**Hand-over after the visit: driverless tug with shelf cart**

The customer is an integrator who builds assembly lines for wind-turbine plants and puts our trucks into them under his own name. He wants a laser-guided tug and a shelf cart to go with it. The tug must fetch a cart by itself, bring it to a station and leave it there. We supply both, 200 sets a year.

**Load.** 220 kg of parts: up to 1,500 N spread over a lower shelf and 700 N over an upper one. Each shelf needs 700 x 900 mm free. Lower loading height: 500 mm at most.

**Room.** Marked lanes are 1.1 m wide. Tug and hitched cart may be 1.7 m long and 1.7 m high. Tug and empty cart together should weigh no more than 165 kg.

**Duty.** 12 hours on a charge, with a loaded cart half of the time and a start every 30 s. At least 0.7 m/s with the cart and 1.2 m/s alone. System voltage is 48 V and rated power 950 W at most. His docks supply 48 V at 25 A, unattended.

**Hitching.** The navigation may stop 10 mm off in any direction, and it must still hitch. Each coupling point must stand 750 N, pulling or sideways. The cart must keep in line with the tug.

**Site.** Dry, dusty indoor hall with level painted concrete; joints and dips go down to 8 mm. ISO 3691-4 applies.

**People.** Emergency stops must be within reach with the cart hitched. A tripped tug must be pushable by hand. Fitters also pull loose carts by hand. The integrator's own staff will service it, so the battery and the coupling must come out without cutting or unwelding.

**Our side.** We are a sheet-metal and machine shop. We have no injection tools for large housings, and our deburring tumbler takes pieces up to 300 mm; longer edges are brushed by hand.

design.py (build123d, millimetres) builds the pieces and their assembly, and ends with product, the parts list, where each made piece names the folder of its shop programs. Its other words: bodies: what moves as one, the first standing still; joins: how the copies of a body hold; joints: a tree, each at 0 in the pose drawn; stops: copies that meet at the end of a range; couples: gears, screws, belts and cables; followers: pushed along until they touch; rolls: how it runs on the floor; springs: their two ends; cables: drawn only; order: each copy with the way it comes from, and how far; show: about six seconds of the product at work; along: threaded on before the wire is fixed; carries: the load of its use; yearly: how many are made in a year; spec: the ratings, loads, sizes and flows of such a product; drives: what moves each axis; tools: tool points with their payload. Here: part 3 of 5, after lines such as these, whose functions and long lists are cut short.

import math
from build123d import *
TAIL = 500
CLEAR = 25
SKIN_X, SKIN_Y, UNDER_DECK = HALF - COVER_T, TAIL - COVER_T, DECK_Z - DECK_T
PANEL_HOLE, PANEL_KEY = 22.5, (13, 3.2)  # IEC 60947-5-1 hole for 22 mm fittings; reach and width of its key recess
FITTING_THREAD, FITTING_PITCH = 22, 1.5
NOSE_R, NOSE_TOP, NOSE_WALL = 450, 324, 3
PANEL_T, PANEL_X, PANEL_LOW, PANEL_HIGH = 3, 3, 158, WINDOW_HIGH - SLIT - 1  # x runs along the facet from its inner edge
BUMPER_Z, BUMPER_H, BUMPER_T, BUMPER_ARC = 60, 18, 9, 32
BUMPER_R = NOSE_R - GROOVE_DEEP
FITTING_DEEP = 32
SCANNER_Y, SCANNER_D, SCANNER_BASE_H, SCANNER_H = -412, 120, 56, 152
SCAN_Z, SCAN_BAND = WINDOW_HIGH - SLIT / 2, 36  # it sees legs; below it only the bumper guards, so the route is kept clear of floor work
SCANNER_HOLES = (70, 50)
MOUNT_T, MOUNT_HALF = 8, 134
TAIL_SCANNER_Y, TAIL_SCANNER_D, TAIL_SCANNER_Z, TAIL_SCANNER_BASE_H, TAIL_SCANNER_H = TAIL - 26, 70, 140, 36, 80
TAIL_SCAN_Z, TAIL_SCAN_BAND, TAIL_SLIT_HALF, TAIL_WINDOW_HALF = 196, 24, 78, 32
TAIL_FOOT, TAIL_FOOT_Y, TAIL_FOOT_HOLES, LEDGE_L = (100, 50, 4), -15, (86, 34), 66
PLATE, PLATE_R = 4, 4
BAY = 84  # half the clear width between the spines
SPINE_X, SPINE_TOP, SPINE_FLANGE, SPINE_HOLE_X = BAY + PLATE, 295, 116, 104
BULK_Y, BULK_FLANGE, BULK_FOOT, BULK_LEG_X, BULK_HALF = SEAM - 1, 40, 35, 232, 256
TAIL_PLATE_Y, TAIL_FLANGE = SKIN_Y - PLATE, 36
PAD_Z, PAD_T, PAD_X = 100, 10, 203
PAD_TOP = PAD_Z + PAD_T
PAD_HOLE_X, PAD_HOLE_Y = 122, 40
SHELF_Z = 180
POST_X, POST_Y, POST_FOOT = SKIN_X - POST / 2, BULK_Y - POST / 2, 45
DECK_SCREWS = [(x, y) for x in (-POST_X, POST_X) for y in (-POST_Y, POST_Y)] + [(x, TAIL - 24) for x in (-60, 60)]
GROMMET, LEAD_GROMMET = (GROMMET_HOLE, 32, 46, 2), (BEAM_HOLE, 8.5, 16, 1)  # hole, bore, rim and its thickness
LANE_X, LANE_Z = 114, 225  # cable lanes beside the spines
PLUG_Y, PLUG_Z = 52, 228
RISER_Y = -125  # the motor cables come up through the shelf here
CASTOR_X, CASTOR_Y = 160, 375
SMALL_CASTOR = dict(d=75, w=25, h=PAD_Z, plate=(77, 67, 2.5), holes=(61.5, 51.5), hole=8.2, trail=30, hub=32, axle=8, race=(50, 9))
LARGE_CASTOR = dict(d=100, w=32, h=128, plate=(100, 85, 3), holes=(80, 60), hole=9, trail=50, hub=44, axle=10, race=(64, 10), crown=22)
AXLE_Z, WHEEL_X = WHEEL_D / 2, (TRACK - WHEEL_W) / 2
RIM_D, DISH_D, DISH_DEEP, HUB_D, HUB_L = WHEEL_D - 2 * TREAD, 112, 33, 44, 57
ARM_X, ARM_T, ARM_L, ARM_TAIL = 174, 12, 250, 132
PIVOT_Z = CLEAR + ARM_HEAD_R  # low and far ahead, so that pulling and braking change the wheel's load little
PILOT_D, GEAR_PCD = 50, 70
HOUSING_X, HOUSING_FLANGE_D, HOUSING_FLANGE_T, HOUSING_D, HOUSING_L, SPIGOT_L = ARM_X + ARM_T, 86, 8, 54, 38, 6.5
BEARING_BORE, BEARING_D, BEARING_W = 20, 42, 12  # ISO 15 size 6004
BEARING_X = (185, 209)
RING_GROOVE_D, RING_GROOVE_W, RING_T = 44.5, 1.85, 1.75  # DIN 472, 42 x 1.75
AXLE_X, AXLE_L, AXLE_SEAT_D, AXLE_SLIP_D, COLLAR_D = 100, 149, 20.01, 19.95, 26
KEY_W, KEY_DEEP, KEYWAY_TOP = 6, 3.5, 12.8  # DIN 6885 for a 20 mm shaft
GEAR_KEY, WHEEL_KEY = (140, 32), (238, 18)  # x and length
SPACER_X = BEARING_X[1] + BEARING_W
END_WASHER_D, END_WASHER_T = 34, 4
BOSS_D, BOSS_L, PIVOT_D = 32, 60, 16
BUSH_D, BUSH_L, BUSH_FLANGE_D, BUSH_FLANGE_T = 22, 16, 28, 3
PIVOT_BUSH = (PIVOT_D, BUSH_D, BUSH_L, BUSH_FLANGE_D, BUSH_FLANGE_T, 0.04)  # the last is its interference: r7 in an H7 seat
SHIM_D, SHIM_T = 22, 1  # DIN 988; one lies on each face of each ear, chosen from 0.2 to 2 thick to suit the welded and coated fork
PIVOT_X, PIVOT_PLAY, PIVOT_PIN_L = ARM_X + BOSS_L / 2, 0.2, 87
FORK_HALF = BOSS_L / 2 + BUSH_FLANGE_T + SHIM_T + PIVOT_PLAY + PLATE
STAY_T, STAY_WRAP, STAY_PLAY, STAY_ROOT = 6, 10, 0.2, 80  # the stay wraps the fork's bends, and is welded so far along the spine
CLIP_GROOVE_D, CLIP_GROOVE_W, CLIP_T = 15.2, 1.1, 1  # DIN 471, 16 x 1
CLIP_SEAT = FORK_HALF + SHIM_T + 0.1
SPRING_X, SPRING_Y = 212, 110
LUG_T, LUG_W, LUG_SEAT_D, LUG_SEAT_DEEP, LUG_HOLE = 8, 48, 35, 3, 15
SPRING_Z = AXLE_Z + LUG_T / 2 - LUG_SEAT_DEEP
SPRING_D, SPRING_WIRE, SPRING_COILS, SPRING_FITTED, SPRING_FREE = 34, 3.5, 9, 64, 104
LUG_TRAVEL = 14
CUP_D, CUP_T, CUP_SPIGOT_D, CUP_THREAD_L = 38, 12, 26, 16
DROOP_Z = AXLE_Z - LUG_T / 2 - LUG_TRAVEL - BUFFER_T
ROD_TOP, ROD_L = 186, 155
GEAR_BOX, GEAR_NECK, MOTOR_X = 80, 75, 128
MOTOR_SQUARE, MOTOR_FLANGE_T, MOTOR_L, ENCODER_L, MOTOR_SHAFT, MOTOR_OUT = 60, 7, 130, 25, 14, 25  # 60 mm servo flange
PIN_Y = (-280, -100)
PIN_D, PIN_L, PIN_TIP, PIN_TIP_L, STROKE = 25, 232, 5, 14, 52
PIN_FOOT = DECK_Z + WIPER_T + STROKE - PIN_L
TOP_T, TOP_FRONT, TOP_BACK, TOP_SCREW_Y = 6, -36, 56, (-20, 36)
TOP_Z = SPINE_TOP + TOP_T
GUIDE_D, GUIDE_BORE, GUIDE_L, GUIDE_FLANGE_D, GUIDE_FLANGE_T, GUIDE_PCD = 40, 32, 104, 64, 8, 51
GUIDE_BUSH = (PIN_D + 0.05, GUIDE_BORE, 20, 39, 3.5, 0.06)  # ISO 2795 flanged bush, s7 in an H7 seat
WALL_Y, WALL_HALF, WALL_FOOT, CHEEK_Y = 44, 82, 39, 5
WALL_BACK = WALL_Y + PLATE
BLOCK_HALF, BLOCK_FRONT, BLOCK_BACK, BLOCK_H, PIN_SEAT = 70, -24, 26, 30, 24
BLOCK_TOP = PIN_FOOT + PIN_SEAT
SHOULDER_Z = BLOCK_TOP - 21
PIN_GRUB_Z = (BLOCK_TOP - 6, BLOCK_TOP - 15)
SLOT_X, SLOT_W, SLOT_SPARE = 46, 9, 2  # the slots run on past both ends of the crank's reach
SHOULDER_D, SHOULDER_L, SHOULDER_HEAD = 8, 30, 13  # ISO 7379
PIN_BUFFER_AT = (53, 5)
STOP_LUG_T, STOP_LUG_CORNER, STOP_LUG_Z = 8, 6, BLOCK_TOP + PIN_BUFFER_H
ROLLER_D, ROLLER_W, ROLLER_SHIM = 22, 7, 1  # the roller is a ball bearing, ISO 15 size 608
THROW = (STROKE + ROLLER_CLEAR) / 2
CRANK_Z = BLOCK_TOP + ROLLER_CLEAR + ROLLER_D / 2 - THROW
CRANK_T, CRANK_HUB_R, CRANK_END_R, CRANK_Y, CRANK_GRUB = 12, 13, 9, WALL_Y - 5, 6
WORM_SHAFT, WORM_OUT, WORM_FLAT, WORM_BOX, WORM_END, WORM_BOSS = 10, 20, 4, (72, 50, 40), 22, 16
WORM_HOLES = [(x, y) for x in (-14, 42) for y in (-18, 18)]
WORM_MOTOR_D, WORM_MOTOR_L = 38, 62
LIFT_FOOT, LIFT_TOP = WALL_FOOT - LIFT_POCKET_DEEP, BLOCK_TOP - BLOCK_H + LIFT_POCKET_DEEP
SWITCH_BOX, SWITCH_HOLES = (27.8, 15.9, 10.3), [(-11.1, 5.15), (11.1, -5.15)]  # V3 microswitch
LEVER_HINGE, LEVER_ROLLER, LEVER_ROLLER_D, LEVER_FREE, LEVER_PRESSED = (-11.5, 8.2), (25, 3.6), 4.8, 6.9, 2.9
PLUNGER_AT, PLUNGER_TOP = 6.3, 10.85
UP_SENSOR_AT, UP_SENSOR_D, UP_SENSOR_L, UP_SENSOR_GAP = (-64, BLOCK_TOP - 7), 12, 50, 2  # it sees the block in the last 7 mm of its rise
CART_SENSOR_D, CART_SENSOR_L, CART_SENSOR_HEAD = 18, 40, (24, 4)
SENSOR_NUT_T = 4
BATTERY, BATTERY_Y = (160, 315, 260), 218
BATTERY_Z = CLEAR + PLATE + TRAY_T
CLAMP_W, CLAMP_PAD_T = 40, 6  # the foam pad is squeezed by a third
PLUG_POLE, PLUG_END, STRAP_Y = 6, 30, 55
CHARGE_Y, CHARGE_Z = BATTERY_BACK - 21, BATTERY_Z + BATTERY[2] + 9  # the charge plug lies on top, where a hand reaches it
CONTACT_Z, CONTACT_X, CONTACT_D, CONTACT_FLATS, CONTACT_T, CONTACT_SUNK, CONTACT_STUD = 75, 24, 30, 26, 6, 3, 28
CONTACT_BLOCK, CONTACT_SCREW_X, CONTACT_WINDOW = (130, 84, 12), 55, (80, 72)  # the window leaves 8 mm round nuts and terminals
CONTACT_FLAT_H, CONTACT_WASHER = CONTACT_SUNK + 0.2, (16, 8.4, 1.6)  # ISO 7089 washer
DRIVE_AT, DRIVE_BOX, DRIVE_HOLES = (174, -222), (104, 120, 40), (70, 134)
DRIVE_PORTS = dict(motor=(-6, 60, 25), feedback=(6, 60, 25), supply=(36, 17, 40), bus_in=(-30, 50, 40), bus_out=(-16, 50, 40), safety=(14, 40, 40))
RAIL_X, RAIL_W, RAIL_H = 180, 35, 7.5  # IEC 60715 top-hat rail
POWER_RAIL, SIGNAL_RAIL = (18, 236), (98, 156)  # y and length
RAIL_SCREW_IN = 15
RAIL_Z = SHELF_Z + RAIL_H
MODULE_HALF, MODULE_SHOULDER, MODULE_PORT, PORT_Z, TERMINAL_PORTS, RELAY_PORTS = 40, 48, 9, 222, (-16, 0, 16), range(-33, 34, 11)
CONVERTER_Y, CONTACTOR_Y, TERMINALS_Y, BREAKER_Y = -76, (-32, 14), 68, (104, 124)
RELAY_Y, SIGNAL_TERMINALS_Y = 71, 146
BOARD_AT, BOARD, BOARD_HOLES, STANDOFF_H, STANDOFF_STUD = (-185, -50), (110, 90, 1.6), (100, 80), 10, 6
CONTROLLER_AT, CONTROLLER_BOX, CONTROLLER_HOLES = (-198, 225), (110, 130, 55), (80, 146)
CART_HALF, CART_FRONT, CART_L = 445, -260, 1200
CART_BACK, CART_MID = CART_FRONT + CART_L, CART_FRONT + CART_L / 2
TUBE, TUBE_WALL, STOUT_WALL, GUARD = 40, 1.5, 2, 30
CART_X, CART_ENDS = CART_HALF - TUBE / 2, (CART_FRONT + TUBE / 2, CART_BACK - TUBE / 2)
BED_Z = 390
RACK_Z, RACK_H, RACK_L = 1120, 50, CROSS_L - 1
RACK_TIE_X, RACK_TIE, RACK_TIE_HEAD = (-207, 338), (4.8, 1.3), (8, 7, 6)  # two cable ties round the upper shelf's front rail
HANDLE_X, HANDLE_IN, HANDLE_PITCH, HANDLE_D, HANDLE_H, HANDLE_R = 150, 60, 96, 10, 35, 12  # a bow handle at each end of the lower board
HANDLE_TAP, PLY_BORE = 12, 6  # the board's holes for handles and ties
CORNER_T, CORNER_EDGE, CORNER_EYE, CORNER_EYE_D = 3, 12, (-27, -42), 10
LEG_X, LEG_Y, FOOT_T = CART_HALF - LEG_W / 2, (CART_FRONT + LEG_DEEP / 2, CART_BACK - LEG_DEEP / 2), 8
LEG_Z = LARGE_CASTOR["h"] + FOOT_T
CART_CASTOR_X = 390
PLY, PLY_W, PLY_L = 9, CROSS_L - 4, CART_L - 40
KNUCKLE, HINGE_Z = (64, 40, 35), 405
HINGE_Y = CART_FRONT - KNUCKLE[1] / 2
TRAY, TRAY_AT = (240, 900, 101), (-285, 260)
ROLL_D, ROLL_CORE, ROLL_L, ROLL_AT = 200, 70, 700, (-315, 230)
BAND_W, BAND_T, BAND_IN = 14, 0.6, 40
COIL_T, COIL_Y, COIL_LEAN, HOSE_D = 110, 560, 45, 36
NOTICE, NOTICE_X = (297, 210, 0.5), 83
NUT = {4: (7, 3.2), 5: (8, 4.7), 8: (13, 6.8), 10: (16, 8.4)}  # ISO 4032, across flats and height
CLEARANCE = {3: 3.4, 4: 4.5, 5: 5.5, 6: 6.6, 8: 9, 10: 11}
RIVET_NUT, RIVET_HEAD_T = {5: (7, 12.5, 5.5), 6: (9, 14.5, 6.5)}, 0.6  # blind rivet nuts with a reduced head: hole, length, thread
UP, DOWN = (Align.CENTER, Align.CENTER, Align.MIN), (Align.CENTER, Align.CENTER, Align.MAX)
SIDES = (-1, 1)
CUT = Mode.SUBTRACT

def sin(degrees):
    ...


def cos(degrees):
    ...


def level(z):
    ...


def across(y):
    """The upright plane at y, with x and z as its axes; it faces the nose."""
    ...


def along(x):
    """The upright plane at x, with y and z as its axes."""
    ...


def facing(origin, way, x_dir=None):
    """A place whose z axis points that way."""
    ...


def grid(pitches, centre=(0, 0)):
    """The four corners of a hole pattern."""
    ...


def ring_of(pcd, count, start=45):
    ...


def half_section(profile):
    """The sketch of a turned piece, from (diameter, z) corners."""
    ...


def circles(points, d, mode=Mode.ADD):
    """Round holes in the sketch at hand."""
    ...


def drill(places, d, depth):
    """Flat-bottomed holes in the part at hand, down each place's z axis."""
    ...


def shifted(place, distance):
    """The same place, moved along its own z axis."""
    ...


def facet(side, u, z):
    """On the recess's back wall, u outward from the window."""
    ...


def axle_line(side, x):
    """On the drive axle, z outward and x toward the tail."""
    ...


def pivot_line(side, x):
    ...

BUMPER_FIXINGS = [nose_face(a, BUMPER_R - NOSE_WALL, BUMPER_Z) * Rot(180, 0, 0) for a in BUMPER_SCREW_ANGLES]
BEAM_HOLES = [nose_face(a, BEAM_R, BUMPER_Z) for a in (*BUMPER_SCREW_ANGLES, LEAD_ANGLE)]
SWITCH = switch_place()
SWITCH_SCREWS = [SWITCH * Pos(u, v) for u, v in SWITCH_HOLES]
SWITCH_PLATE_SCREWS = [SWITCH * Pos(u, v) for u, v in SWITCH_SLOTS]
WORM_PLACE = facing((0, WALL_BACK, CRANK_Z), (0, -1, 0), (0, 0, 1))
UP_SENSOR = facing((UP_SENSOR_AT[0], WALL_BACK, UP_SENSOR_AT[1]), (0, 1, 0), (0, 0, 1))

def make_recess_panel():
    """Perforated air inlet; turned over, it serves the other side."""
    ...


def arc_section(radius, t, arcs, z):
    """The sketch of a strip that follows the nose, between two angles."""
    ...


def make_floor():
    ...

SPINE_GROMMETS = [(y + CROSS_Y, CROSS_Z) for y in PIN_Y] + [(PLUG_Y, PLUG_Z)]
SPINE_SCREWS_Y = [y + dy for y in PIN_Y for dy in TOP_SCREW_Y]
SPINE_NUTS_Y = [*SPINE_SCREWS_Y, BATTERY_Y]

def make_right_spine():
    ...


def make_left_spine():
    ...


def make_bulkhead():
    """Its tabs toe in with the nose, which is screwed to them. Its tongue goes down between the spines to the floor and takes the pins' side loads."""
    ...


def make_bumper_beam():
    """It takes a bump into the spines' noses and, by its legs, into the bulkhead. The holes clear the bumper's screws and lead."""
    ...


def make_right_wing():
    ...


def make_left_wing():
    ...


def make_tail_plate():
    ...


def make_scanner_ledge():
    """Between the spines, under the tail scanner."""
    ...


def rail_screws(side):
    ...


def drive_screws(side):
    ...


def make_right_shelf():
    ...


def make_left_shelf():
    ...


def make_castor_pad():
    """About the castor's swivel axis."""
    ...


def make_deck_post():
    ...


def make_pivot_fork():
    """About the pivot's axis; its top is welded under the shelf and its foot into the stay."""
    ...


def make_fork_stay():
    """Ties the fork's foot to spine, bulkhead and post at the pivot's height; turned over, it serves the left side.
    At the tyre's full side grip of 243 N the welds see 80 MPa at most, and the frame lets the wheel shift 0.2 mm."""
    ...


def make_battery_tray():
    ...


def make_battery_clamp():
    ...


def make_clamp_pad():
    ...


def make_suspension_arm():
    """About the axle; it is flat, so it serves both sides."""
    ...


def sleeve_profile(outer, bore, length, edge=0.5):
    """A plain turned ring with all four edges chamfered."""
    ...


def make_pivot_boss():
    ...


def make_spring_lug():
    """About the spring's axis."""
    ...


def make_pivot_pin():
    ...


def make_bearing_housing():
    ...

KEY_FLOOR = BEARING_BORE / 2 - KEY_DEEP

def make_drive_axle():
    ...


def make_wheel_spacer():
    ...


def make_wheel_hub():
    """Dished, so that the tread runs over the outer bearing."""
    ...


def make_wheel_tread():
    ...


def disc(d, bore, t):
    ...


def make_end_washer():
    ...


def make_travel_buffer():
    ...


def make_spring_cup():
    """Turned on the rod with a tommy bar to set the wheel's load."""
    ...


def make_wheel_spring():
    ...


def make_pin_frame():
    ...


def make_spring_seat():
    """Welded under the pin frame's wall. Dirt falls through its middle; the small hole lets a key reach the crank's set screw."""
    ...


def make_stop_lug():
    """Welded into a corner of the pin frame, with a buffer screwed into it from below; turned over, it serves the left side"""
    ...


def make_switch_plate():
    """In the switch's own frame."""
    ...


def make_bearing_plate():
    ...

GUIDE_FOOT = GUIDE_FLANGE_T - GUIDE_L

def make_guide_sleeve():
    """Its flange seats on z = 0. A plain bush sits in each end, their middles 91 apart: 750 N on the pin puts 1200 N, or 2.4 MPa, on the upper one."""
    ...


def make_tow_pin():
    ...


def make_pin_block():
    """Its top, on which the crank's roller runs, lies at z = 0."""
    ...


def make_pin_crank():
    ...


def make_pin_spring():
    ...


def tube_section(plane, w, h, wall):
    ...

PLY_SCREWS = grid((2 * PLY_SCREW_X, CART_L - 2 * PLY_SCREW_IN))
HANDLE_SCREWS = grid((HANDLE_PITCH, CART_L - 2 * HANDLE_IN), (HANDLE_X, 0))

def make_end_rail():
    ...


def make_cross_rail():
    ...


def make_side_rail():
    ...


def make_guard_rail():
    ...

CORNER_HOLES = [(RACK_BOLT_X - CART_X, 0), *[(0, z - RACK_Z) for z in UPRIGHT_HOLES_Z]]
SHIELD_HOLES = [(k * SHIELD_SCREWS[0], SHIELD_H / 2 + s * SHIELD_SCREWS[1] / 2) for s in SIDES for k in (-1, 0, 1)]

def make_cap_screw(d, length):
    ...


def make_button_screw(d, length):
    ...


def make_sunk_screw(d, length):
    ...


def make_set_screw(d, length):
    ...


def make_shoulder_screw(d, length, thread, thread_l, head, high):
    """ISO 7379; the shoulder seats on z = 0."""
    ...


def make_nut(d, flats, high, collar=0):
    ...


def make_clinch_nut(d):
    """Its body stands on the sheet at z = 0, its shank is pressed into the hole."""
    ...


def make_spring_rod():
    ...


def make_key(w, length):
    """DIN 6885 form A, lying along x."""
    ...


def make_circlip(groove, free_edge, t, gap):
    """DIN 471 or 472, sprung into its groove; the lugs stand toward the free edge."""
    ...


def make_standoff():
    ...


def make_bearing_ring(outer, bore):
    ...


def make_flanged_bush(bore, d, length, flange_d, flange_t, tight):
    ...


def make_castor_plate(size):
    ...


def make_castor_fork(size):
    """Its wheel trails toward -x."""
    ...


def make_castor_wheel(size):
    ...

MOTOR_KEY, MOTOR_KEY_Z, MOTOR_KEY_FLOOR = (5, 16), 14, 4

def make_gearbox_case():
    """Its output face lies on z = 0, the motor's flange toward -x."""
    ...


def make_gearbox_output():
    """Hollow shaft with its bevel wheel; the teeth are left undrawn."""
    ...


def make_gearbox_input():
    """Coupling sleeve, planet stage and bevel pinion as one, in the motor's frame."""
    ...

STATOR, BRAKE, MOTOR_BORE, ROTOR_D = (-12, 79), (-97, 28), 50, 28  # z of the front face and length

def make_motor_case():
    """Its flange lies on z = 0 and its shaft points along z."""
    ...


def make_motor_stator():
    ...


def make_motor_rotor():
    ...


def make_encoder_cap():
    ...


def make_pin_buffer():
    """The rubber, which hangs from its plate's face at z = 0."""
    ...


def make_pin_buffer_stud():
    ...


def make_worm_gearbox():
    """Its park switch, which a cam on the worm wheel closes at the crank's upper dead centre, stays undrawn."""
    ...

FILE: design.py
WORM_BACK, WORM_TAG, WORM_TAG_L = WORM_BOX[0] - WORM_END + WORM_MOTOR_L, 12, 8
WORM_TAIL = facing((WORM_BACK, 0, -WORM_BOX[2] / 2), (-1, 0, 0))


def make_worm_motor():
    with BuildPart() as motor:
        with Locations(WORM_TAIL):
            Cylinder(WORM_MOTOR_D / 2, WORM_MOTOR_L, align=UP)
        fillet(motor.faces().sort_by(Axis.X)[-1].edges(), 1.5)
        with Locations(WORM_TAIL):
            Cylinder(0.2 * WORM_MOTOR_D, 2.4, align=DOWN)
    return motor.part


def make_worm_tags():
    with BuildPart() as tags:
        with Locations(*[(WORM_BACK + WORM_TAG_L / 2, s * WORM_TAG, -WORM_BOX[2] / 2) for s in SIDES]):
            Box(WORM_TAG_L, 0.5, 2.8)
            Cylinder(0.6, 3, rotation=(90, 0, 0), mode=CUT)
    return tags.part


def make_worm_shaft():
    with BuildPart() as shaft:
        with Locations((0, 0, WORM_OUT)):
            Cylinder(WORM_SHAFT / 2, WORM_OUT + WORM_BOX[2], align=DOWN)
        with Locations((-WORM_FLAT, 0, WORM_OUT)):
            Box(WORM_SHAFT, WORM_SHAFT, 12, align=(Align.MAX, Align.CENTER, Align.MAX), mode=CUT)
    return shaft.part


ROLLER_LAND, ROLLER_SEAL = 12.5, 19


def make_roller_inner_ring():
    return disc(ROLLER_LAND, 8, ROLLER_W)


def make_roller_outer_ring():
    """With its seals, which lie below the faces of both rings."""
    with BuildPart() as ring:
        revolve(half_section(sleeve_profile(ROLLER_D, ROLLER_LAND + 0.1, ROLLER_W, 0.3)), Axis.Z)
        drill([(0, 0, ROLLER_W), (0, 0, 0.3)], ROLLER_SEAL, 0.3)
    return ring.part


def make_limit_switch():
    length, high, t = SWITCH_BOX
    with BuildPart() as switch:
        with BuildSketch():
            RectangleRounded(length, high, 1)
            circles(SWITCH_HOLES, 3.1, CUT)
        extrude(amount=t)
        with Locations(*[(*LEVER_HINGE, z) for z in (1.2, t - 1.2)]):
            Box(3, 2, 2.4)
        with Locations((*LEVER_HINGE, t / 2)):
            Cylinder(0.8, t - 2, mode=CUT)
        drill([facing((PLUNGER_AT, high / 2, t / 2), (0, 1, 0))], 4, 6)
        with Locations((-9, -high / 2, t / 2)):
            Box(0.5, 8, 4.8, align=(Align.CENTER, Align.MAX, Align.CENTER))
        with Locations(*[(length / 2, y, t / 2) for y in (4.5, -1.5)]):
            Box(8, 0.5, 4.8, align=(Align.MIN, Align.CENTER, Align.CENTER))
    return switch.part


def make_switch_lever():
    """In the switch's frame, standing free, with its roller and plunger."""
    (reach, rise), middle = LEVER_ROLLER, SWITCH_BOX[2] / 2
    with BuildPart() as lever:
        with Locations(Pos(*LEVER_HINGE, middle) * Rot(0, 0, LEVER_FREE)):
            Cylinder(0.7, SWITCH_BOX[2] - 2.2)
            with Locations((reach / 2, 0.65)):
                Box(reach, 0.5, 4.4)
            with Locations(*[(reach, 2.1, s * 1.95) for s in SIDES]):
                Box(3, 3.4, 0.5)
            with Locations((reach, rise)):
                Cylinder(LEVER_ROLLER_D / 2, 3.2)
                Cylinder(0.8, 5)
        with Locations(facing((PLUNGER_AT, PLUNGER_TOP, middle), (0, 1, 0))):
            Cylinder(1.5, 4, align=DOWN)
    return lever.part


UP_SENSOR_FACE = BLOCK_BACK + UP_SENSOR_GAP - WALL_BACK


def make_up_sensor():
    """Screwed through the pin frame's wall, whose back lies on z = 0."""
    face, d = UP_SENSOR_FACE, UP_SENSOR_D
    with BuildPart() as sensor:
        revolve(half_section([(0, face), (d - 1.5, face), (d, face + 0.75), (d, face + UP_SENSOR_L - 10), (d - 2, face + UP_SENSOR_L - 10), (d - 2, face + UP_SENSOR_L), (0, face + UP_SENSOR_L)]), Axis.Z)
    return sensor.part


def make_cart_sensor():
    """Its head lies on the deck at z = 0 and looks up."""
    (head, high), d = CART_SENSOR_HEAD, CART_SENSOR_D
    with BuildPart() as sensor:
        revolve(half_section([(0, -CART_SENSOR_L), (d - 3, -CART_SENSOR_L), (d - 3, 10 - CART_SENSOR_L), (d, 10 - CART_SENSOR_L), (d, 0), (head, 0), (head, high - 1),
                              (head - 2, high), (d - 4, high), (d - 4, high - 0.5), (0, high - 0.5)]), Axis.Z)
    return sensor.part


SCANNER_PORTS = [(-66, y, 30) for y in (42, 28)]


def make_scanner_base():
    with BuildPart() as base:
        Cylinder(SCANNER_D / 2, SCANNER_BASE_H, align=UP)
        with Locations((0, 28)):
            Box(SCANNER_D - 8, 56, SCANNER_BASE_H - 6, align=UP)
        with Locations(*[facing(at, (1, 0, 0)) for at in SCANNER_PORTS]):
            Cylinder(6, 14, align=UP)  # M12 plugs
        drill([facing((x, y, 0), (0, 0, -1)) for x, y in grid(SCANNER_HOLES)], 5, 10)
    return base.part


def scanner_hood(d, high, beam, band):
    """The beam leaves through the cone, so high above the hood's foot."""
    low, top = beam - band / 2, beam + band / 2
    with BuildPart() as hood:
        revolve(half_section([(0, 0), (d, 0), (d, low - 2), (d - 16, low), (d - 4, top), (d, top), (d, high - 3), (d - 6, high), (0, high)]), Axis.Z)
    return hood.part


def make_scanner_hood():
    return scanner_hood(SCANNER_D, SCANNER_H - SCANNER_BASE_H, SCAN_Z - PAD_TOP - MOUNT_T - SCANNER_BASE_H, SCAN_BAND)


TAIL_SCANNER_PORTS = [(x, -TAIL_SCANNER_D / 2 - 9, 20) for x in (-8, 8)]


def make_tail_scanner_base():
    with BuildPart() as base:
        Cylinder(TAIL_SCANNER_D / 2, TAIL_SCANNER_BASE_H, align=UP)
        with BuildSketch():
            with Locations((0, TAIL_FOOT_Y)):
                RectangleRounded(*TAIL_FOOT[:2], 5)
            circles(grid(TAIL_FOOT_HOLES, (0, TAIL_FOOT_Y)), CLEARANCE[5], CUT)
        extrude(amount=TAIL_FOOT[2])
        with Locations(*[facing(at, (0, 1, 0)) for at in TAIL_SCANNER_PORTS]):
            Cylinder(6, 14, align=UP)  # M12 plugs
    return base.part

def make_tail_scanner_hood():
    return scanner_hood(TAIL_SCANNER_D, TAIL_SCANNER_H - TAIL_SCANNER_BASE_H, TAIL_SCAN_Z - TAIL_SCANNER_Z - TAIL_SCANNER_BASE_H, TAIL_SCAN_BAND)


def make_bumper_edge():
    """Rubber switch edge on its carrier rail, bent to the nose."""
    with BuildPart() as edge:
        extrude(arc_section(BUMPER_R, BUMPER_T, (-BUMPER_ARC, BUMPER_ARC), BUMPER_Z - BUMPER_H / 2), BUMPER_H)
        fillet(edge.edges().filter_by(GeomType.CIRCLE).group_by(SortBy.RADIUS)[-1], 3)
        drill([shifted(p, -NOSE_WALL + 0.1) for p in BUMPER_FIXINGS], 4, 6.5)
    return edge.part


def fitting(head):
    """A panel fitting: its head's profile above the panel, and the threaded barrel below."""
    return half_section([(0, -FITTING_DEEP), (FITTING_THREAD - 3, -FITTING_DEEP), (FITTING_THREAD - 3, -16), (FITTING_THREAD, -16), (FITTING_THREAD, 0), *head])


def make_push_button(d, high):
    with BuildPart() as button:
        revolve(fitting([(d, 0), (d, high - 1.5), (d - 3, high - 0.5), (d - 7, high - 0.5), (d - 7, high - 1), (d - 8, high - 1), (d - 9, high), (0, high)]), Axis.Z)
    return button.part


def make_selector():
    with BuildPart() as selector:
        revolve(fitting([(29, 0), (29, 7), (25, 9), (0, 9)]), Axis.Z)
        with BuildSketch(level(9)):
            SlotOverall(26, 9, rotation=60)
        extrude(amount=16, taper=4)
    return selector.part


def make_battery_gauge():
    with BuildPart() as gauge:
        revolve(fitting([(52, 0), (52, 3), (48, 5), (40, 5), (39, 3.5), (0, 3.5)]), Axis.Z)
        with Locations((0, 0, 3.5)):
            Box(26, 12, 1, mode=CUT)
    return gauge.part


def make_release_socket():
    """With its cap on."""
    with BuildPart() as socket:
        revolve(fitting([(29, 0), (29, 4), (24, 4), (24, 11), (22, 12), (0, 12)]), Axis.Z)
    return socket.part


def make_stop_head():
    with BuildPart() as head:
        revolve(fitting([(29.5, 0), (29.5, 11), (18, 11), (18, 20), (40, 20), (40, 31), (30, 39), (0, 39)]), Axis.Z)
    return head.part


def make_isolator_knob():
    with BuildPart() as knob:
        revolve(fitting([(56, 0), (56, 5), (42, 7), (42, 14), (0, 14)]), Axis.Z)
        with BuildSketch(level(14)):
            SlotOverall(50, 12, rotation=90)
        extrude(amount=16, taper=4)
        Box(PANEL_KEY[0] - 0.4, PANEL_KEY[1] - 0.4, 1, align=(Align.MIN, Align.CENTER, Align.MAX))  # key against turning
    return knob.part


STOP_BLOCK, ISOLATOR_BLOCK = (30, 38, 46), (56, 56, 54)


def make_contact_housing(size):
    """Screws onto a fitting's barrel from behind the panel."""
    with BuildPart() as housing:
        with BuildSketch():
            RectangleRounded(*size[:2], 5)
        extrude(amount=-size[2])
        drill([(0, 0, 0)], FITTING_THREAD, FITTING_DEEP + 1)
    return housing.part


def make_antenna():
    with BuildPart() as antenna:
        revolve(half_section([(0, -14), (12, -14), (12, 0), (22, 0), (20, 7), (14, 10), (0, 10)]), Axis.Z)
    return antenna.part


def make_grommet(hole, bore, rim, lip):
    """Its low lip is pushed through the wall."""
    with BuildPart() as grommet:
        revolve(half_section([(bore, -3), (hole - 1, -3), (hole + 1.5, 0), (hole, 0), (hole, PLATE), (rim, PLATE), (rim, PLATE + lip), (bore, PLATE + lip)]), Axis.Z)
    return grommet.part


PLUG_NOSE, PLUG_MOUTH, SOCKET_BOX = (18, 10, 24), -15, (46, 18, 36)
BATTERY_PLUGS = [Pos(PLUG_MOUTH, PLUG_Y, PLUG_Z), Pos(PLUG_MOUTH, CHARGE_Y, CHARGE_Z) * Rot(90, 0, 0)]


def make_battery():
    """In the robot's frame: steel case, two straps, power socket in front, charge socket on top."""
    top = BATTERY_Z + BATTERY[2]
    with BuildPart() as battery:
        with Locations((0, BATTERY_Y, BATTERY_Z)):
            Box(*BATTERY, align=UP)
        fillet(battery.edges().filter_by(Axis.Z), 5)
        for end in SIDES:
            with BuildSketch(across(BATTERY_Y + end * STRAP_Y)):
                with Locations((0, top)):
                    RectangleRounded(100, 36, 10)
                    RectangleRounded(92, 28, 6, mode=CUT)
            extrude(amount=10, both=True)
        with Locations(*BATTERY_PLUGS):
            for size, mode in ((SOCKET_BOX, Mode.ADD), (PLUG_NOSE, CUT)):
                Box(*size, align=(Align.MAX, Align.CENTER, Align.CENTER), mode=mode)
    return battery.part


def make_battery_plug():
    with BuildPart() as plug:
        Box(*PLUG_NOSE, align=(Align.MAX, Align.CENTER, Align.CENTER))
        with BuildSketch(Plane.YZ):
            RectangleRounded(16, 34, 6)
        extrude(amount=PLUG_END - PLUG_MOUTH)
    return plug.part


LUG_RING, LUG_NECK, LUG_BARREL, LUG_SLEEVE = (15, 1), 13.7, (5.6, 6.2), (6.7, 13.5)  # ring terminal M8 for 4 to 6 mm2


def lug_tube(x, d, bore, length):
    """A length of the terminal's barrel or sleeve, in the part at hand."""
    with BuildSketch(along(x)) as tube:
        with Locations((0, LUG_BARREL[0] / 2)):
            Circle(d / 2)
            Circle(bore / 2, mode=CUT)
    extrude(tube.sketch, length)


def make_ring_terminal():
    """Its wire leaves along x."""
    (ring, t), (barrel, length) = LUG_RING, LUG_BARREL
    with BuildPart() as terminal:
        with BuildSketch():
            Circle(ring / 2)
            Rectangle(LUG_NECK - 0.2, 0.85 * barrel, align=(Align.MIN, Align.CENTER))
            Circle(CONTACT_WASHER[1] / 2, mode=CUT)
        extrude(amount=t)
        lug_tube(LUG_NECK - 0.8, barrel, barrel - 2 * t, length)
    return terminal.part


def make_terminal_sleeve():
    with BuildPart() as sleeve:
        lug_tube(LUG_NECK, LUG_SLEEVE[0], LUG_BARREL[0] + 0.06, LUG_SLEEVE[1])
    return sleeve.part


EAR_T = 3


def eared_box(size, holes, hole):
    """A case on a base plate whose ears take the screws."""
    with BuildSketch() as base:
        RectangleRounded(size[0], max(y for _, y in holes) * 2 + 12, 4)
        circles(holes, hole, CUT)
    extrude(base.sketch, EAR_T)
    with BuildSketch() as case:
        RectangleRounded(*size[:2], 4)
    extrude(case.sketch, size[2])


def fins(size, count, bare=20):
    """Cooling grooves in the top of the case at hand, which leave its rear end bare."""
    with Locations((0, 4 - bare / 2, size[2])):
        with GridLocations((size[0] - 16) / count, 0, count, 1):
            Box(4, size[1] - 8 - bare, 6, align=DOWN, mode=CUT)


def make_servo_drive():
    with BuildPart() as drive:
        eared_box(DRIVE_BOX, grid(DRIVE_HOLES), CLEARANCE[4])
        fins(DRIVE_BOX, 10, 52)
        drill([facing(at, (0, 0, 1) if at[2] == DRIVE_BOX[2] else (0, 1, 0)) for at in DRIVE_PORTS.values()], 8, 2)
    return drive.part


def make_controller():
    with BuildPart() as controller:
        eared_box(CONTROLLER_BOX, grid(CONTROLLER_HOLES), CLEARANCE[4])
        fins(CONTROLLER_BOX, 11)
    return controller.part


RADIO_BOX, SPEAKER_BOX, PAD_EARS = (60, 66, 26), (60, 66, 50), [(0, s * PAD_HOLE_Y) for s in SIDES]


def make_radio():
    with BuildPart() as radio:
        eared_box(RADIO_BOX, PAD_EARS, CLEARANCE[5])
        fins(RADIO_BOX, 5)
    return radio.part


def make_speaker():
    with BuildPart() as speaker:
        eared_box(SPEAKER_BOX, PAD_EARS, CLEARANCE[5])
        with Locations(facing((SPEAKER_BOX[0] / 2, 0, SPEAKER_BOX[2] / 2 + 1), (1, 0, 0))):
            Cone(6, 21, 12, align=DOWN, mode=CUT)
    return speaker.part


def make_din_rail(length):
    with BuildPart() as bar:
        with BuildSketch(Plane.XZ):
            Polygon((13.5, 0), (13.5, RAIL_H - 1), (RAIL_W / 2, RAIL_H - 1), (RAIL_W / 2, RAIL_H), (12.5, RAIL_H), (12.5, 1), (0, 1), (0, 0), align=None)
            mirror(about=Plane.YZ)
        extrude(amount=length / 2, both=True)
        drill([(0, s * (length / 2 - RAIL_SCREW_IN), 1) for s in SIDES], CLEARANCE[4], 1)
    return bar.part


def make_rail_module(width, high, ports=(-MODULE_PORT, MODULE_PORT)):
    """Switchgear that snaps onto the top-hat rail, whose top lies on z = 0; its wires enter at both ends."""
    lip = RAIL_W / 2
    half = [(0, 0), (lip, 0), (lip, -1), (lip - 0.7, -1), (lip + 0.5, -3.5), (lip + 3, -3.5), (lip + 3, 0), (MODULE_HALF, 0),
            (MODULE_HALF, MODULE_SHOULDER), (22, MODULE_SHOULDER), (22, high), (0, high)]
    with BuildPart() as module:
        with BuildSketch(Plane.XZ):
            Polygon(*half, align=None)
            mirror(about=Plane.YZ)
        extrude(amount=width / 2, both=True)
        drill([facing((s * MODULE_HALF, y, PORT_Z - RAIL_Z), (s, 0, 0)) for s in SIDES for y in ports], 6, 2)
        drill([(s * (MODULE_HALF - 10), y, MODULE_SHOULDER) for s in SIDES for y in ports], 7, 2)
        with Locations((0, 0, high)):
            Box(16, width - 12, 4, align=UP)
    return module.part


def make_tube_plug(size, wall, head):
    """Its ribs are sold wider than the tube and are drawn as they sit, bent back to its wall"""
    inner, deep = size - 2 * wall, 13
    with BuildPart() as plug:
        with BuildSketch():
            RectangleRounded(size, size, 2 * wall)
        extrude(amount=head)
        fillet(plug.faces().sort_by(Axis.Z)[-1].edges(), 0.4 * head)
        extrude(tube_section(Plane.XY, inner - 2.4, inner - 2.4, 1.6), -deep)
        for k in range(1, 5):
            extrude(tube_section(level(-2.8 * k), inner, inner, 1.5), 0.9)  # ribs
    return plug.part


HANDLE_FEET = [facing((s * HANDLE_PITCH / 2, 0, 0), (0, 0, -1)) for s in SIDES]


def make_board_handle():
    half, top = HANDLE_PITCH / 2, HANDLE_H - HANDLE_D / 2
    with BuildPart() as handle:
        with BuildLine(Plane.XZ) as path:
            FilletPolyline((-half, 0), (-half, top), (half, top), (half, 0), radius=HANDLE_R)
        with BuildSketch():
            circles([(-half, 0)], HANDLE_D)
        sweep(path=path.line)
        drill(HANDLE_FEET, 5, HANDLE_TAP)
    return handle.part


def make_shelf_tie():
    """Closed round the rail and through the board, about the rail's upper front edge; its tail is cut off."""
    (width, t), edge = RACK_TIE, (CART_L - PLY_L) / 2
    with BuildPart() as tie:
        with BuildSketch(Plane.YZ):
            bundle = Polygon((0, 0), (0, -RACK_H), (TUBE, -RACK_H), (TUBE, PLY), (edge, PLY), align=None)
            offset(amount=t)
            add(bundle, mode=CUT)
        extrude(amount=width / 2, both=True)
        with Locations(Pos(0, edge / 4, PLY / 4) * Rot(math.degrees(math.atan2(PLY, edge)), 0, 0)):
            Box(*RACK_TIE_HEAD, align=UP)
    return tie.part


# ======== What the cart carries ========
def make_parts_tray():
    with BuildPart() as tray:
        with BuildSketch():
            RectangleRounded(TRAY[0] - 12, TRAY[1] - 12, 10)
        extrude(amount=TRAY[2] - 8)
        with BuildSketch(level(TRAY[2])):
            RectangleRounded(*TRAY[:2], 14)
        extrude(amount=-8)
    return tray.part


BED_TOP = BED_Z + TUBE + PLY
ROLL_Z = BED_TOP + TRAY[2] + ROLL_D / 2
COIL_TOP = Vector(ROLL_AT[0], COIL_Y, ROLL_Z) + Vector(sin(COIL_LEAN), 0, cos(COIL_LEAN)) * (ROLL_D + COIL_T) / 2  # it leans on the roll
COIL_R = (COIL_TOP.Z - BED_TOP - COIL_T / 2) / sin(COIL_LEAN) / 2


BAND_Z = (BAND_IN, ROLL_L - BAND_IN - BAND_W)


def make_mat_roll():
    """Its two straps sink into it."""
    with BuildPart() as roll:
        add(disc(ROLL_D, ROLL_CORE, ROLL_L))
        with Locations(*[(0, 0, z) for z in BAND_Z]):
            add(make_roll_strap(), mode=CUT)
    return roll.part


def make_roll_strap():
    return disc(ROLL_D, ROLL_D - 2 * BAND_T, BAND_W)


def make_hose_coil():
    with BuildPart() as coil:
        with BuildSketch(Plane.XZ):
            with Locations((COIL_R, 0)):
                Circle((COIL_T - HOSE_D) / 2)
                with PolarLocations((COIL_T - HOSE_D) / 2, 8):
                    Circle(HOSE_D / 2)
        revolve(axis=Axis.Z)
    return coil.part


def make_job_notice():
    with BuildPart() as notice:
        Box(*NOTICE, align=(Align.CENTER, Align.MAX, Align.MIN))
    return notice.part


# ======== Where the copies go; left and right are as seen from the front ========
def corners(x, y_pair):
    return [(s * x, y) for y in y_pair for s in SIDES]


def turned_for(side):
    """Half a turn about z, for a piece drawn for the right side."""
    return Rot(0, 0, 0 if side > 0 else 180)


def motor_place(side):
    return facing((side * MOTOR_X, -GEAR_NECK, AXLE_Z), (0, 1, 0), (-1, 0, 0))


def cart_end(end):
    """On the cart's front (0) or rear (1) face, looking in from outside, at floor level."""
    return Pos(0, CART_BACK) * Rot(0, 0, 180) if end else Pos(0, CART_FRONT)


CASTORS = corners(CASTOR_X, (-CASTOR_Y, CASTOR_Y))
CART_CASTORS = corners(CART_CASTOR_X, LEG_Y)
PINS = [Pos(0, y) for y in PIN_Y]
FLIP = Rot(180, 0, 0)
UPRIGHT = Rot(90, 0, 0)  # stands a flat piece up, its thickness toward the nose
LENGTHWISE, TRAILING = Rot(0, 0, 90), Rot(0, 0, -90)
CRANK = facing((0, CRANK_Y, CRANK_Z), (0, -1, 0), (0, 0, 1))
ROLLER = CRANK * Pos(THROW, 0, CRANK_T + ROLLER_SHIM)
PIN_BUFFERS = [Pos(s * PIN_BUFFER_AT[0], PIN_BUFFER_AT[1], STOP_LUG_Z) for s in SIDES]
KEYS_UP = Rot(0, 90, 0)  # lays a key on a shaft that runs along z
SPRING_TOP = SPRING_Z + SPRING_FITTED
SCANNER = Pos(0, SCANNER_Y, PAD_TOP + MOUNT_T)
TAIL_SCANNER = Pos(0, TAIL_SCANNER_Y, TAIL_SCANNER_Z)
PIVOT_ENDS = [pivot_line(s, PIVOT_X) * turn for s in SIDES for turn in (FLIP, Location())]  # inboard, then outboard
CONTROLLER = facing((CONTROLLER_AT[0], BULK_Y + PLATE, CONTROLLER_AT[1]), (0, 1, 0), (-1, 0, 0))
CONTACT_FACE = CONTACT_BLOCK[2] - CONTACT_SUNK
CONTACTS = [facing((s * CONTACT_X, TAIL, CONTACT_Z), (0, -1, 0), (1, 0, 0)) for s in SIDES]
LUG_SEAT = CONTACT_WASHER[2] + NUT[8][1]
ROLL = Pos(*ROLL_AT, ROLL_Z) * UPRIGHT * Pos(0, 0, -ROLL_L / 2)
HINGE = Pos(0, HINGE_Y, HINGE_Z)
HINGE_LINE = [HINGE * facing((0, 0, 0), (s, 0, 0), (0, 0, 1)) for s in SIDES]
CART_CORNERS = [(0, -1), (0, 1), (1, 1), (1, -1)]  # end, and side as seen from that end
CORNERS = [cart_end(e) * Pos(s * CART_X, (0 if s > 0 else -CORNER_T) - RIVET_HEAD_T, RACK_Z) * turned_for(s) * UPRIGHT for e, s in CART_CORNERS]
CORNER_FIXINGS = [cart_end(e) * facing((s * (CART_X + x), 0, RACK_Z + z), (0, -1, 0)) for e, s in CART_CORNERS for x, z in CORNER_HOLES]
SHELVES_Z = (BED_Z + TUBE, RACK_Z + RACK_H / 2)
SHELF_FIXINGS = [Pos(x, CART_MID + y, z) for z in SHELVES_Z for x, y in PLY_SCREWS]
HANDLE_FIXINGS = [Pos(x, CART_MID + y, SHELVES_Z[0]) * FLIP for x, y in HANDLE_SCREWS]
SHIELD_FIXINGS = [facing((s * LEG_X + x, CART_FRONT, LEG_Z + z), (0, -1, 0)) for s in SIDES for x, z in SHIELD_HOLES]
PANELS = [facet(s, 0, 0) * facing((0, 0, 0 if s > 0 else PANEL_T), (0, 0, s), (0, -s, 0)) for s in SIDES]
GROMMETS = ([Pos(s * MOTOR_X, RISER_Y, SHELF_Z - PLATE) for s in SIDES] + [facing((s * BAY, y, z), (s, 0, 0)) for y, z in SPINE_GROMMETS for s in SIDES]
            + [facing((s * LANE_X, -BULK_Y, LANE_Z), (0, -1, 0)) for s in SIDES] + [facing((-LANE_X, BULK_Y, LANE_Z), (0, 1, 0))])

if __name__ == "__main__":
    m3x6, m4x8 = make_button_screw(3, 6), make_button_screw(4, 8)
    m4x6, m5x10, m5x14, m5x16, m6x16, m8x12 = (make_cap_screw(*size) for size in ((4, 6), (5, 10), (5, 14), (5, 16), (6, 16), (8, 12)))
    set_m6x10, m8_nut, m10_nut = make_set_screw(6, 10), make_nut(8, *NUT[8]), make_nut(10, *NUT[10])
    pad, post, fork, arm, boss, lug = make_castor_pad(), make_deck_post(), make_pivot_fork(), make_suspension_arm(), make_pivot_boss(), make_spring_lug()
    small = [make(SMALL_CASTOR) for make in (make_castor_plate, make_castor_fork, make_castor_wheel)]
    large = [make(LARGE_CASTOR) for make in (make_castor_plate, make_castor_fork, make_castor_wheel)]
    inner_ring, outer_ring = make_bearing_ring(27, BEARING_BORE), make_bearing_ring(BEARING_D, 27.1)
    buffer, grommet, panel = make_travel_buffer(), make_grommet(*GROMMET), make_recess_panel()
    lit_button, breaker, terminals = make_push_button(29, 3.5), make_rail_module(18, 68, [0]), make_rail_module(48, MODULE_SHOULDER + 1, TERMINAL_PORTS)
    end_rail, cross_rail, side_rail, guard_rail = make_end_rail(), make_cross_rail(), make_side_rail(), make_guard_rail()

    def placed(piece, places):
        return [place * piece for place in places]

    def on_axle(piece, *xs, turn=Location()):
        return [axle_line(s, x) * turn * piece for s in SIDES for x in xs]

    def on_motor(piece, *places):
        return [motor_place(s) * place * piece for s in SIDES for place in places or [Location()]]

    def on_rod(piece, *zs, turn=Location()):
        return [Pos(s * SPRING_X, SPRING_Y, z) * turn * piece for s in SIDES for z in zs]

    def on_pins(piece, *places):
        return [pin * place * piece for pin in PINS for place in places]

    def at_level(piece, points, z, turn=Location()):
        return [Pos(x, y, z) * turn * piece for x, y in points]

    assembly = Compound(children=[
        Pos(0, 0, CLEAR) * make_floor(),  # Floor-1
        Location() * make_left_spine(),  # Left spine-1
        Location() * make_right_spine(),  # Right spine-1
        *[Pos(x, y, PAD_Z) * turned_for(x) * pad for x, y in CASTORS],  # Castor pad
        Location() * make_bulkhead(),  # Bulkhead-1
        Location() * make_left_wing(),  # Left wing-1
        Location() * make_right_wing(),  # Right wing-1
        Location() * make_tail_plate(),  # Tail plate-1
        Pos(0, 0, SHELF_Z - PLATE) * make_left_shelf(),  # Left shelf-1
        Pos(0, 0, SHELF_Z - PLATE) * make_right_shelf(),  # Right shelf-1
        *[Pos(x, y) * turned_for(x) * post for x, y in corners(POST_X, (-POST_Y, POST_Y))],  # Deck post
        *at_level(fork, corners(PIVOT_X, [-ARM_L]), PIVOT_Z),  # Pivot fork
        *placed(make_fork_stay(), [Pos(0, 0, POST_FOOT) * Rot(0, 180, 0), Pos(0, 0, POST_FOOT - STAY_T)]),  # Fork stay
        Location() * make_bumper_beam(),  # Bumper beam-1
        Pos(0, 0, TAIL_SCANNER_Z - PLATE) * make_scanner_ledge(),  # Scanner ledge-1
        Pos(0, BATTERY_Y, CLEAR + PLATE) * make_battery_tray(),  # Battery tray-1
        *at_level(make_clinch_nut(6), [(s * SPINE_HOLE_X, y) for s in SIDES for y in SPINE_NUTS_Y], SPINE_TOP - PLATE, FLIP),  # Spine clinch nut
        *at_level(make_clinch_nut(6), DECK_SCREWS[4:], UNDER_DECK - PLATE, FLIP),  # Tail clinch nut
        *placed(make_clinch_nut(5), [facing((s * CONTACT_SCREW_X, TAIL_PLATE_Y, CONTACT_Z), (0, -1, 0)) for s in SIDES]),  # Contact clinch nut
        *placed(grommet, GROMMETS),  # Grommet
        shifted(BEAM_HOLES[-1], -PLATE) * make_grommet(*LEAD_GROMMET),  # Lead grommet-1

        *at_level(small[0], CASTORS, PAD_Z),  # Castor plate
        *at_level(small[1], CASTORS, PAD_Z, TRAILING),  # Castor fork
        *at_level(small[2], CASTORS, PAD_Z, TRAILING),  # Castor wheel
        *at_level(m8x12, [p for c in CASTORS for p in grid(SMALL_CASTOR["holes"], c)], PAD_Z - SMALL_CASTOR["plate"][2], FLIP),  # Castor screw

        *placed(arm, [axle_line(1, x) for x in (-HOUSING_X, ARM_X)]),  # Suspension arm
        *placed(boss, [pivot_line(s, ARM_X) for s in SIDES]),  # Pivot boss
        *[Pos(s * SPRING_X, SPRING_Y, AXLE_Z - LUG_T / 2) * turned_for(s) * lug for s in SIDES],  # Spring lug
        *placed(make_flanged_bush(*PIVOT_BUSH), [shifted(end, BOSS_L / 2) for end in PIVOT_ENDS]),  # Pivot bush
        *placed(disc(SHIM_D, PIVOT_D, SHIM_T), [shifted(end, z) for end in PIVOT_ENDS for z in (BOSS_L / 2 + BUSH_FLANGE_T + PIVOT_PLAY / 2, FORK_HALF)]),  # Pivot shim
        *placed(make_pivot_pin(), [pivot_line(s, PIVOT_X) for s in SIDES]),  # Pivot pin
        *placed(make_circlip(CLIP_GROOVE_D, 19.6, CLIP_T, 3.3), [shifted(end, CLIP_SEAT + 0.05) for end in PIVOT_ENDS]),  # Pivot circlip
        *on_axle(make_bearing_housing(), HOUSING_X),  # Bearing housing
        *on_axle(inner_ring, *BEARING_X),  # Bearing inner ring
        *on_axle(outer_ring, *BEARING_X),  # Bearing outer ring
        *on_axle(make_circlip(RING_GROOVE_D, 36.3, RING_T, 7), BEARING_X[0] - RING_T - 0.05),  # Bearing circlip
        *on_axle(make_drive_axle(), AXLE_X),  # Drive axle
        *on_axle(make_key(KEY_W, GEAR_KEY[1]), GEAR_KEY[0], turn=Pos(KEY_FLOOR, 0) * KEYS_UP),  # Gearbox key
        *on_axle(make_key(KEY_W, WHEEL_KEY[1]), WHEEL_KEY[0], turn=Pos(KEY_FLOOR, 0) * KEYS_UP),  # Wheel key
        *on_axle(make_wheel_spacer(), SPACER_X),  # Wheel spacer
        *on_axle(make_wheel_hub(), WHEEL_X),  # Wheel hub
        *on_axle(make_wheel_tread(), WHEEL_X),  # Wheel tread
        *on_axle(make_end_washer(), WHEEL_X + HUB_L),  # End washer
        *on_axle(make_cap_screw(8, 20), WHEEL_X + HUB_L + END_WASHER_T),  # Wheel screw
        *on_axle(make_gearbox_case(), ARM_X),  # Gearbox case
        *on_axle(make_gearbox_output(), ARM_X),  # Gearbox output
        *placed(make_cap_screw(6, 30), [axle_line(s, HOUSING_X + HOUSING_FLANGE_T) * Pos(x, y) for s in SIDES for x, y in ring_of(GEAR_PCD, 4)]),  # Gearbox screw
        *on_motor(make_gearbox_input()),  # Gearbox input
        *on_motor(make_motor_case()),  # Motor case
        *on_motor(make_motor_stator()),  # Motor stator
        *on_motor(make_motor_rotor()),  # Motor rotor
        *on_motor(disc(MOTOR_BORE - 6, MOTOR_SHAFT, 4), Pos(0, 0, BRAKE[0] - 4.1)),  # Brake disc
        *on_motor(disc(MOTOR_BORE, MOTOR_SHAFT + 4, BRAKE[1] - 4.2), Pos(0, 0, BRAKE[0] - BRAKE[1])),  # Brake coil
        *on_motor(disc(42, MOTOR_SHAFT, 1.5), Pos(0, 0, -MOTOR_L - 10)),  # Encoder disc
        *on_motor(make_encoder_cap(), Pos(0, 0, -MOTOR_L)),  # Encoder cap
        *on_motor(make_key(*MOTOR_KEY), Pos(MOTOR_KEY_FLOOR, 0, MOTOR_KEY_Z) * KEYS_UP),  # Motor key
        *on_motor(m5x14, *[Pos(x, y, -MOTOR_FLANGE_T) * FLIP for x, y in ring_of(GEAR_PCD, 4)]),  # Motor screw
        *on_rod(make_spring_rod(), ROD_TOP),  # Spring rod
        *on_rod(make_nut(10, NUT[10][0], 5), SHELF_Z),  # Rod top nut
        *on_rod(m10_nut, SHELF_Z - PLATE - NUT[10][1], SPRING_TOP + CUP_T),  # Rod nut
        *on_rod(make_spring_cup(), SPRING_TOP),  # Spring cup
        *on_rod(make_wheel_spring(), SPRING_Z),  # Wheel spring
        *on_rod(buffer, SPRING_Z + LUG_TRAVEL, DROOP_Z),  # Travel buffer
        *on_rod(disc(20, 10.5, 2), DROOP_Z - 2),  # Rod washer
        *on_rod(make_nut(10, *NUT[10], 3), DROOP_Z - 2, turn=FLIP),  # Rod lock nut

        *on_pins(make_pin_frame(), Location()),  # Pin frame
        *on_pins(make_bearing_plate(), Pos(0, 0, SPINE_TOP)),  # Bearing plate

        *on_pins(make_spring_seat(), Pos(0, 0, WALL_FOOT - TOP_T)),  # Spring seat
        *on_pins(make_stop_lug(), Pos(0, 0, STOP_LUG_Z + STOP_LUG_T) * Rot(0, 180, 0), Pos(0, 0, STOP_LUG_Z)),  # Stop lug
        *on_pins(make_pin_buffer(), *PIN_BUFFERS),  # Pin buffer
        *on_pins(make_pin_buffer_stud(), *PIN_BUFFERS),  # Pin buffer stud
        *at_level(m6x16, [(s * SPINE_HOLE_X, y) for y in SPINE_SCREWS_Y for s in SIDES], TOP_Z),  # Pin unit screw
        *on_pins(make_guide_sleeve(), Pos(0, 0, TOP_Z)),  # Guide sleeve
        *on_pins(make_flanged_bush(*GUIDE_BUSH), Pos(0, 0, TOP_Z + GUIDE_FLANGE_T), Pos(0, 0, TOP_Z + GUIDE_FOOT) * FLIP),  # Guide bush
        *on_pins(m5x14, *[Pos(x, y, TOP_Z + GUIDE_FLANGE_T) for x, y in ring_of(GUIDE_PCD, 4)]),  # Bush screw
        *on_pins(make_tow_pin(), Pos(0, 0, PIN_FOOT)),  # Tow pin
        *on_pins(make_pin_block(), Pos(0, 0, BLOCK_TOP)),  # Pin block
        *on_pins(set_m6x10, *[facing((0, -PIN_D / 2 - 10, z), (0, -1, 0)) for z in PIN_GRUB_Z]),  # Pin set screw
        *on_pins(make_shoulder_screw(SHOULDER_D, SHOULDER_L, 6, 11, SHOULDER_HEAD, 5.5), *[facing((s * SLOT_X, BLOCK_BACK, SHOULDER_Z), (0, 1, 0)) for s in SIDES]),  # Guide screw
        *on_pins(make_pin_spring(), Pos(0, 0, LIFT_FOOT)),  # Pin spring
        *on_pins(make_worm_gearbox(), WORM_PLACE),  # Pin gearbox
        *on_pins(make_worm_motor(), WORM_PLACE),  # Pin motor
        *on_pins(make_worm_tags(), WORM_PLACE),  # Pin motor tags
        *on_pins(make_worm_shaft(), WORM_PLACE),  # Pin motor shaft
        *on_pins(make_sunk_screw(4, 8), *[WORM_PLACE * Pos(x, y, PLATE) for x, y in WORM_HOLES]),  # Pin motor screw
        *on_pins(make_pin_crank(), CRANK),  # Pin crank
        *on_pins(make_set_screw(CRANK_GRUB, 8), CRANK * facing((-WORM_FLAT - 8, 0, CRANK_T / 2), (-1, 0, 0))),  # Crank set screw
        *on_pins(disc(14, 8, ROLLER_SHIM), shifted(ROLLER, -ROLLER_SHIM)),  # Roller shim
        *on_pins(make_roller_inner_ring(), ROLLER),  # Roller inner ring
        *on_pins(make_roller_outer_ring(), ROLLER),  # Roller outer ring
        *on_pins(make_button_screw(8, 16), shifted(ROLLER, ROLLER_W)),  # Roller screw
        *on_pins(make_switch_plate(), shifted(SWITCH, -PLATE)),  # Switch plate
        *on_pins(make_cap_screw(4, 8), *SWITCH_PLATE_SCREWS),  # Switch plate screw
        *on_pins(make_limit_switch(), SWITCH),  # Limit switch
        *on_pins(make_switch_lever(), SWITCH),  # Switch lever
        *on_pins(make_cap_screw(3, 14), *[shifted(p, SWITCH_BOX[2]) for p in SWITCH_SCREWS]),  # Switch screw
        *on_pins(make_up_sensor(), UP_SENSOR),  # Pin sensor
        *on_pins(make_nut(UP_SENSOR_D, 17, SENSOR_NUT_T), UP_SENSOR),  # Pin sensor nut

        Location() * make_battery(),  # Battery-1
        *placed(make_battery_plug(), BATTERY_PLUGS),  # Battery plug
        Pos(0, BATTERY_Y, SPINE_TOP) * make_battery_clamp(),  # Battery clamp-1
        Pos(0, BATTERY_Y, SPINE_TOP - CLAMP_PAD_T) * make_clamp_pad(),  # Clamp pad-1
        *at_level(m6x16, corners(SPINE_HOLE_X, [BATTERY_Y]), TOP_Z),  # Clamp screw
        *at_level(make_servo_drive(), corners(DRIVE_AT[0], [DRIVE_AT[1]]), SHELF_Z),  # Servo drive
        *at_level(m4x8, drive_screws(-1) + drive_screws(1), SHELF_Z + EAR_T),  # Drive screw
        Pos(-RAIL_X, SIGNAL_RAIL[0], SHELF_Z) * make_din_rail(SIGNAL_RAIL[1]),  # Signal rail-1
        Pos(RAIL_X, POWER_RAIL[0], SHELF_Z) * make_din_rail(POWER_RAIL[1]),  # Power rail-1
        *at_level(m4x6, rail_screws(-1) + rail_screws(1), SHELF_Z + 1),  # Rail screw
        Pos(RAIL_X, CONVERTER_Y, RAIL_Z) * make_rail_module(40, 90),  # Converter-1
        *at_level(make_rail_module(44, 74), [(RAIL_X, y) for y in CONTACTOR_Y], RAIL_Z),  # Contactor
        Pos(RAIL_X, BREAKER_Y[0], RAIL_Z) * breaker,  # Drive breaker-1
        Pos(RAIL_X, BREAKER_Y[1], RAIL_Z) * breaker,  # Control breaker-1
        *at_level(terminals, [(-RAIL_X, SIGNAL_TERMINALS_Y), (RAIL_X, TERMINALS_Y)], RAIL_Z),  # Terminal blocks
        Pos(-RAIL_X, RELAY_Y, RAIL_Z) * make_rail_module(90, 88, RELAY_PORTS),  # Safety relay-1
        *at_level(make_standoff(), grid(BOARD_HOLES, BOARD_AT), SHELF_Z),  # Standoff
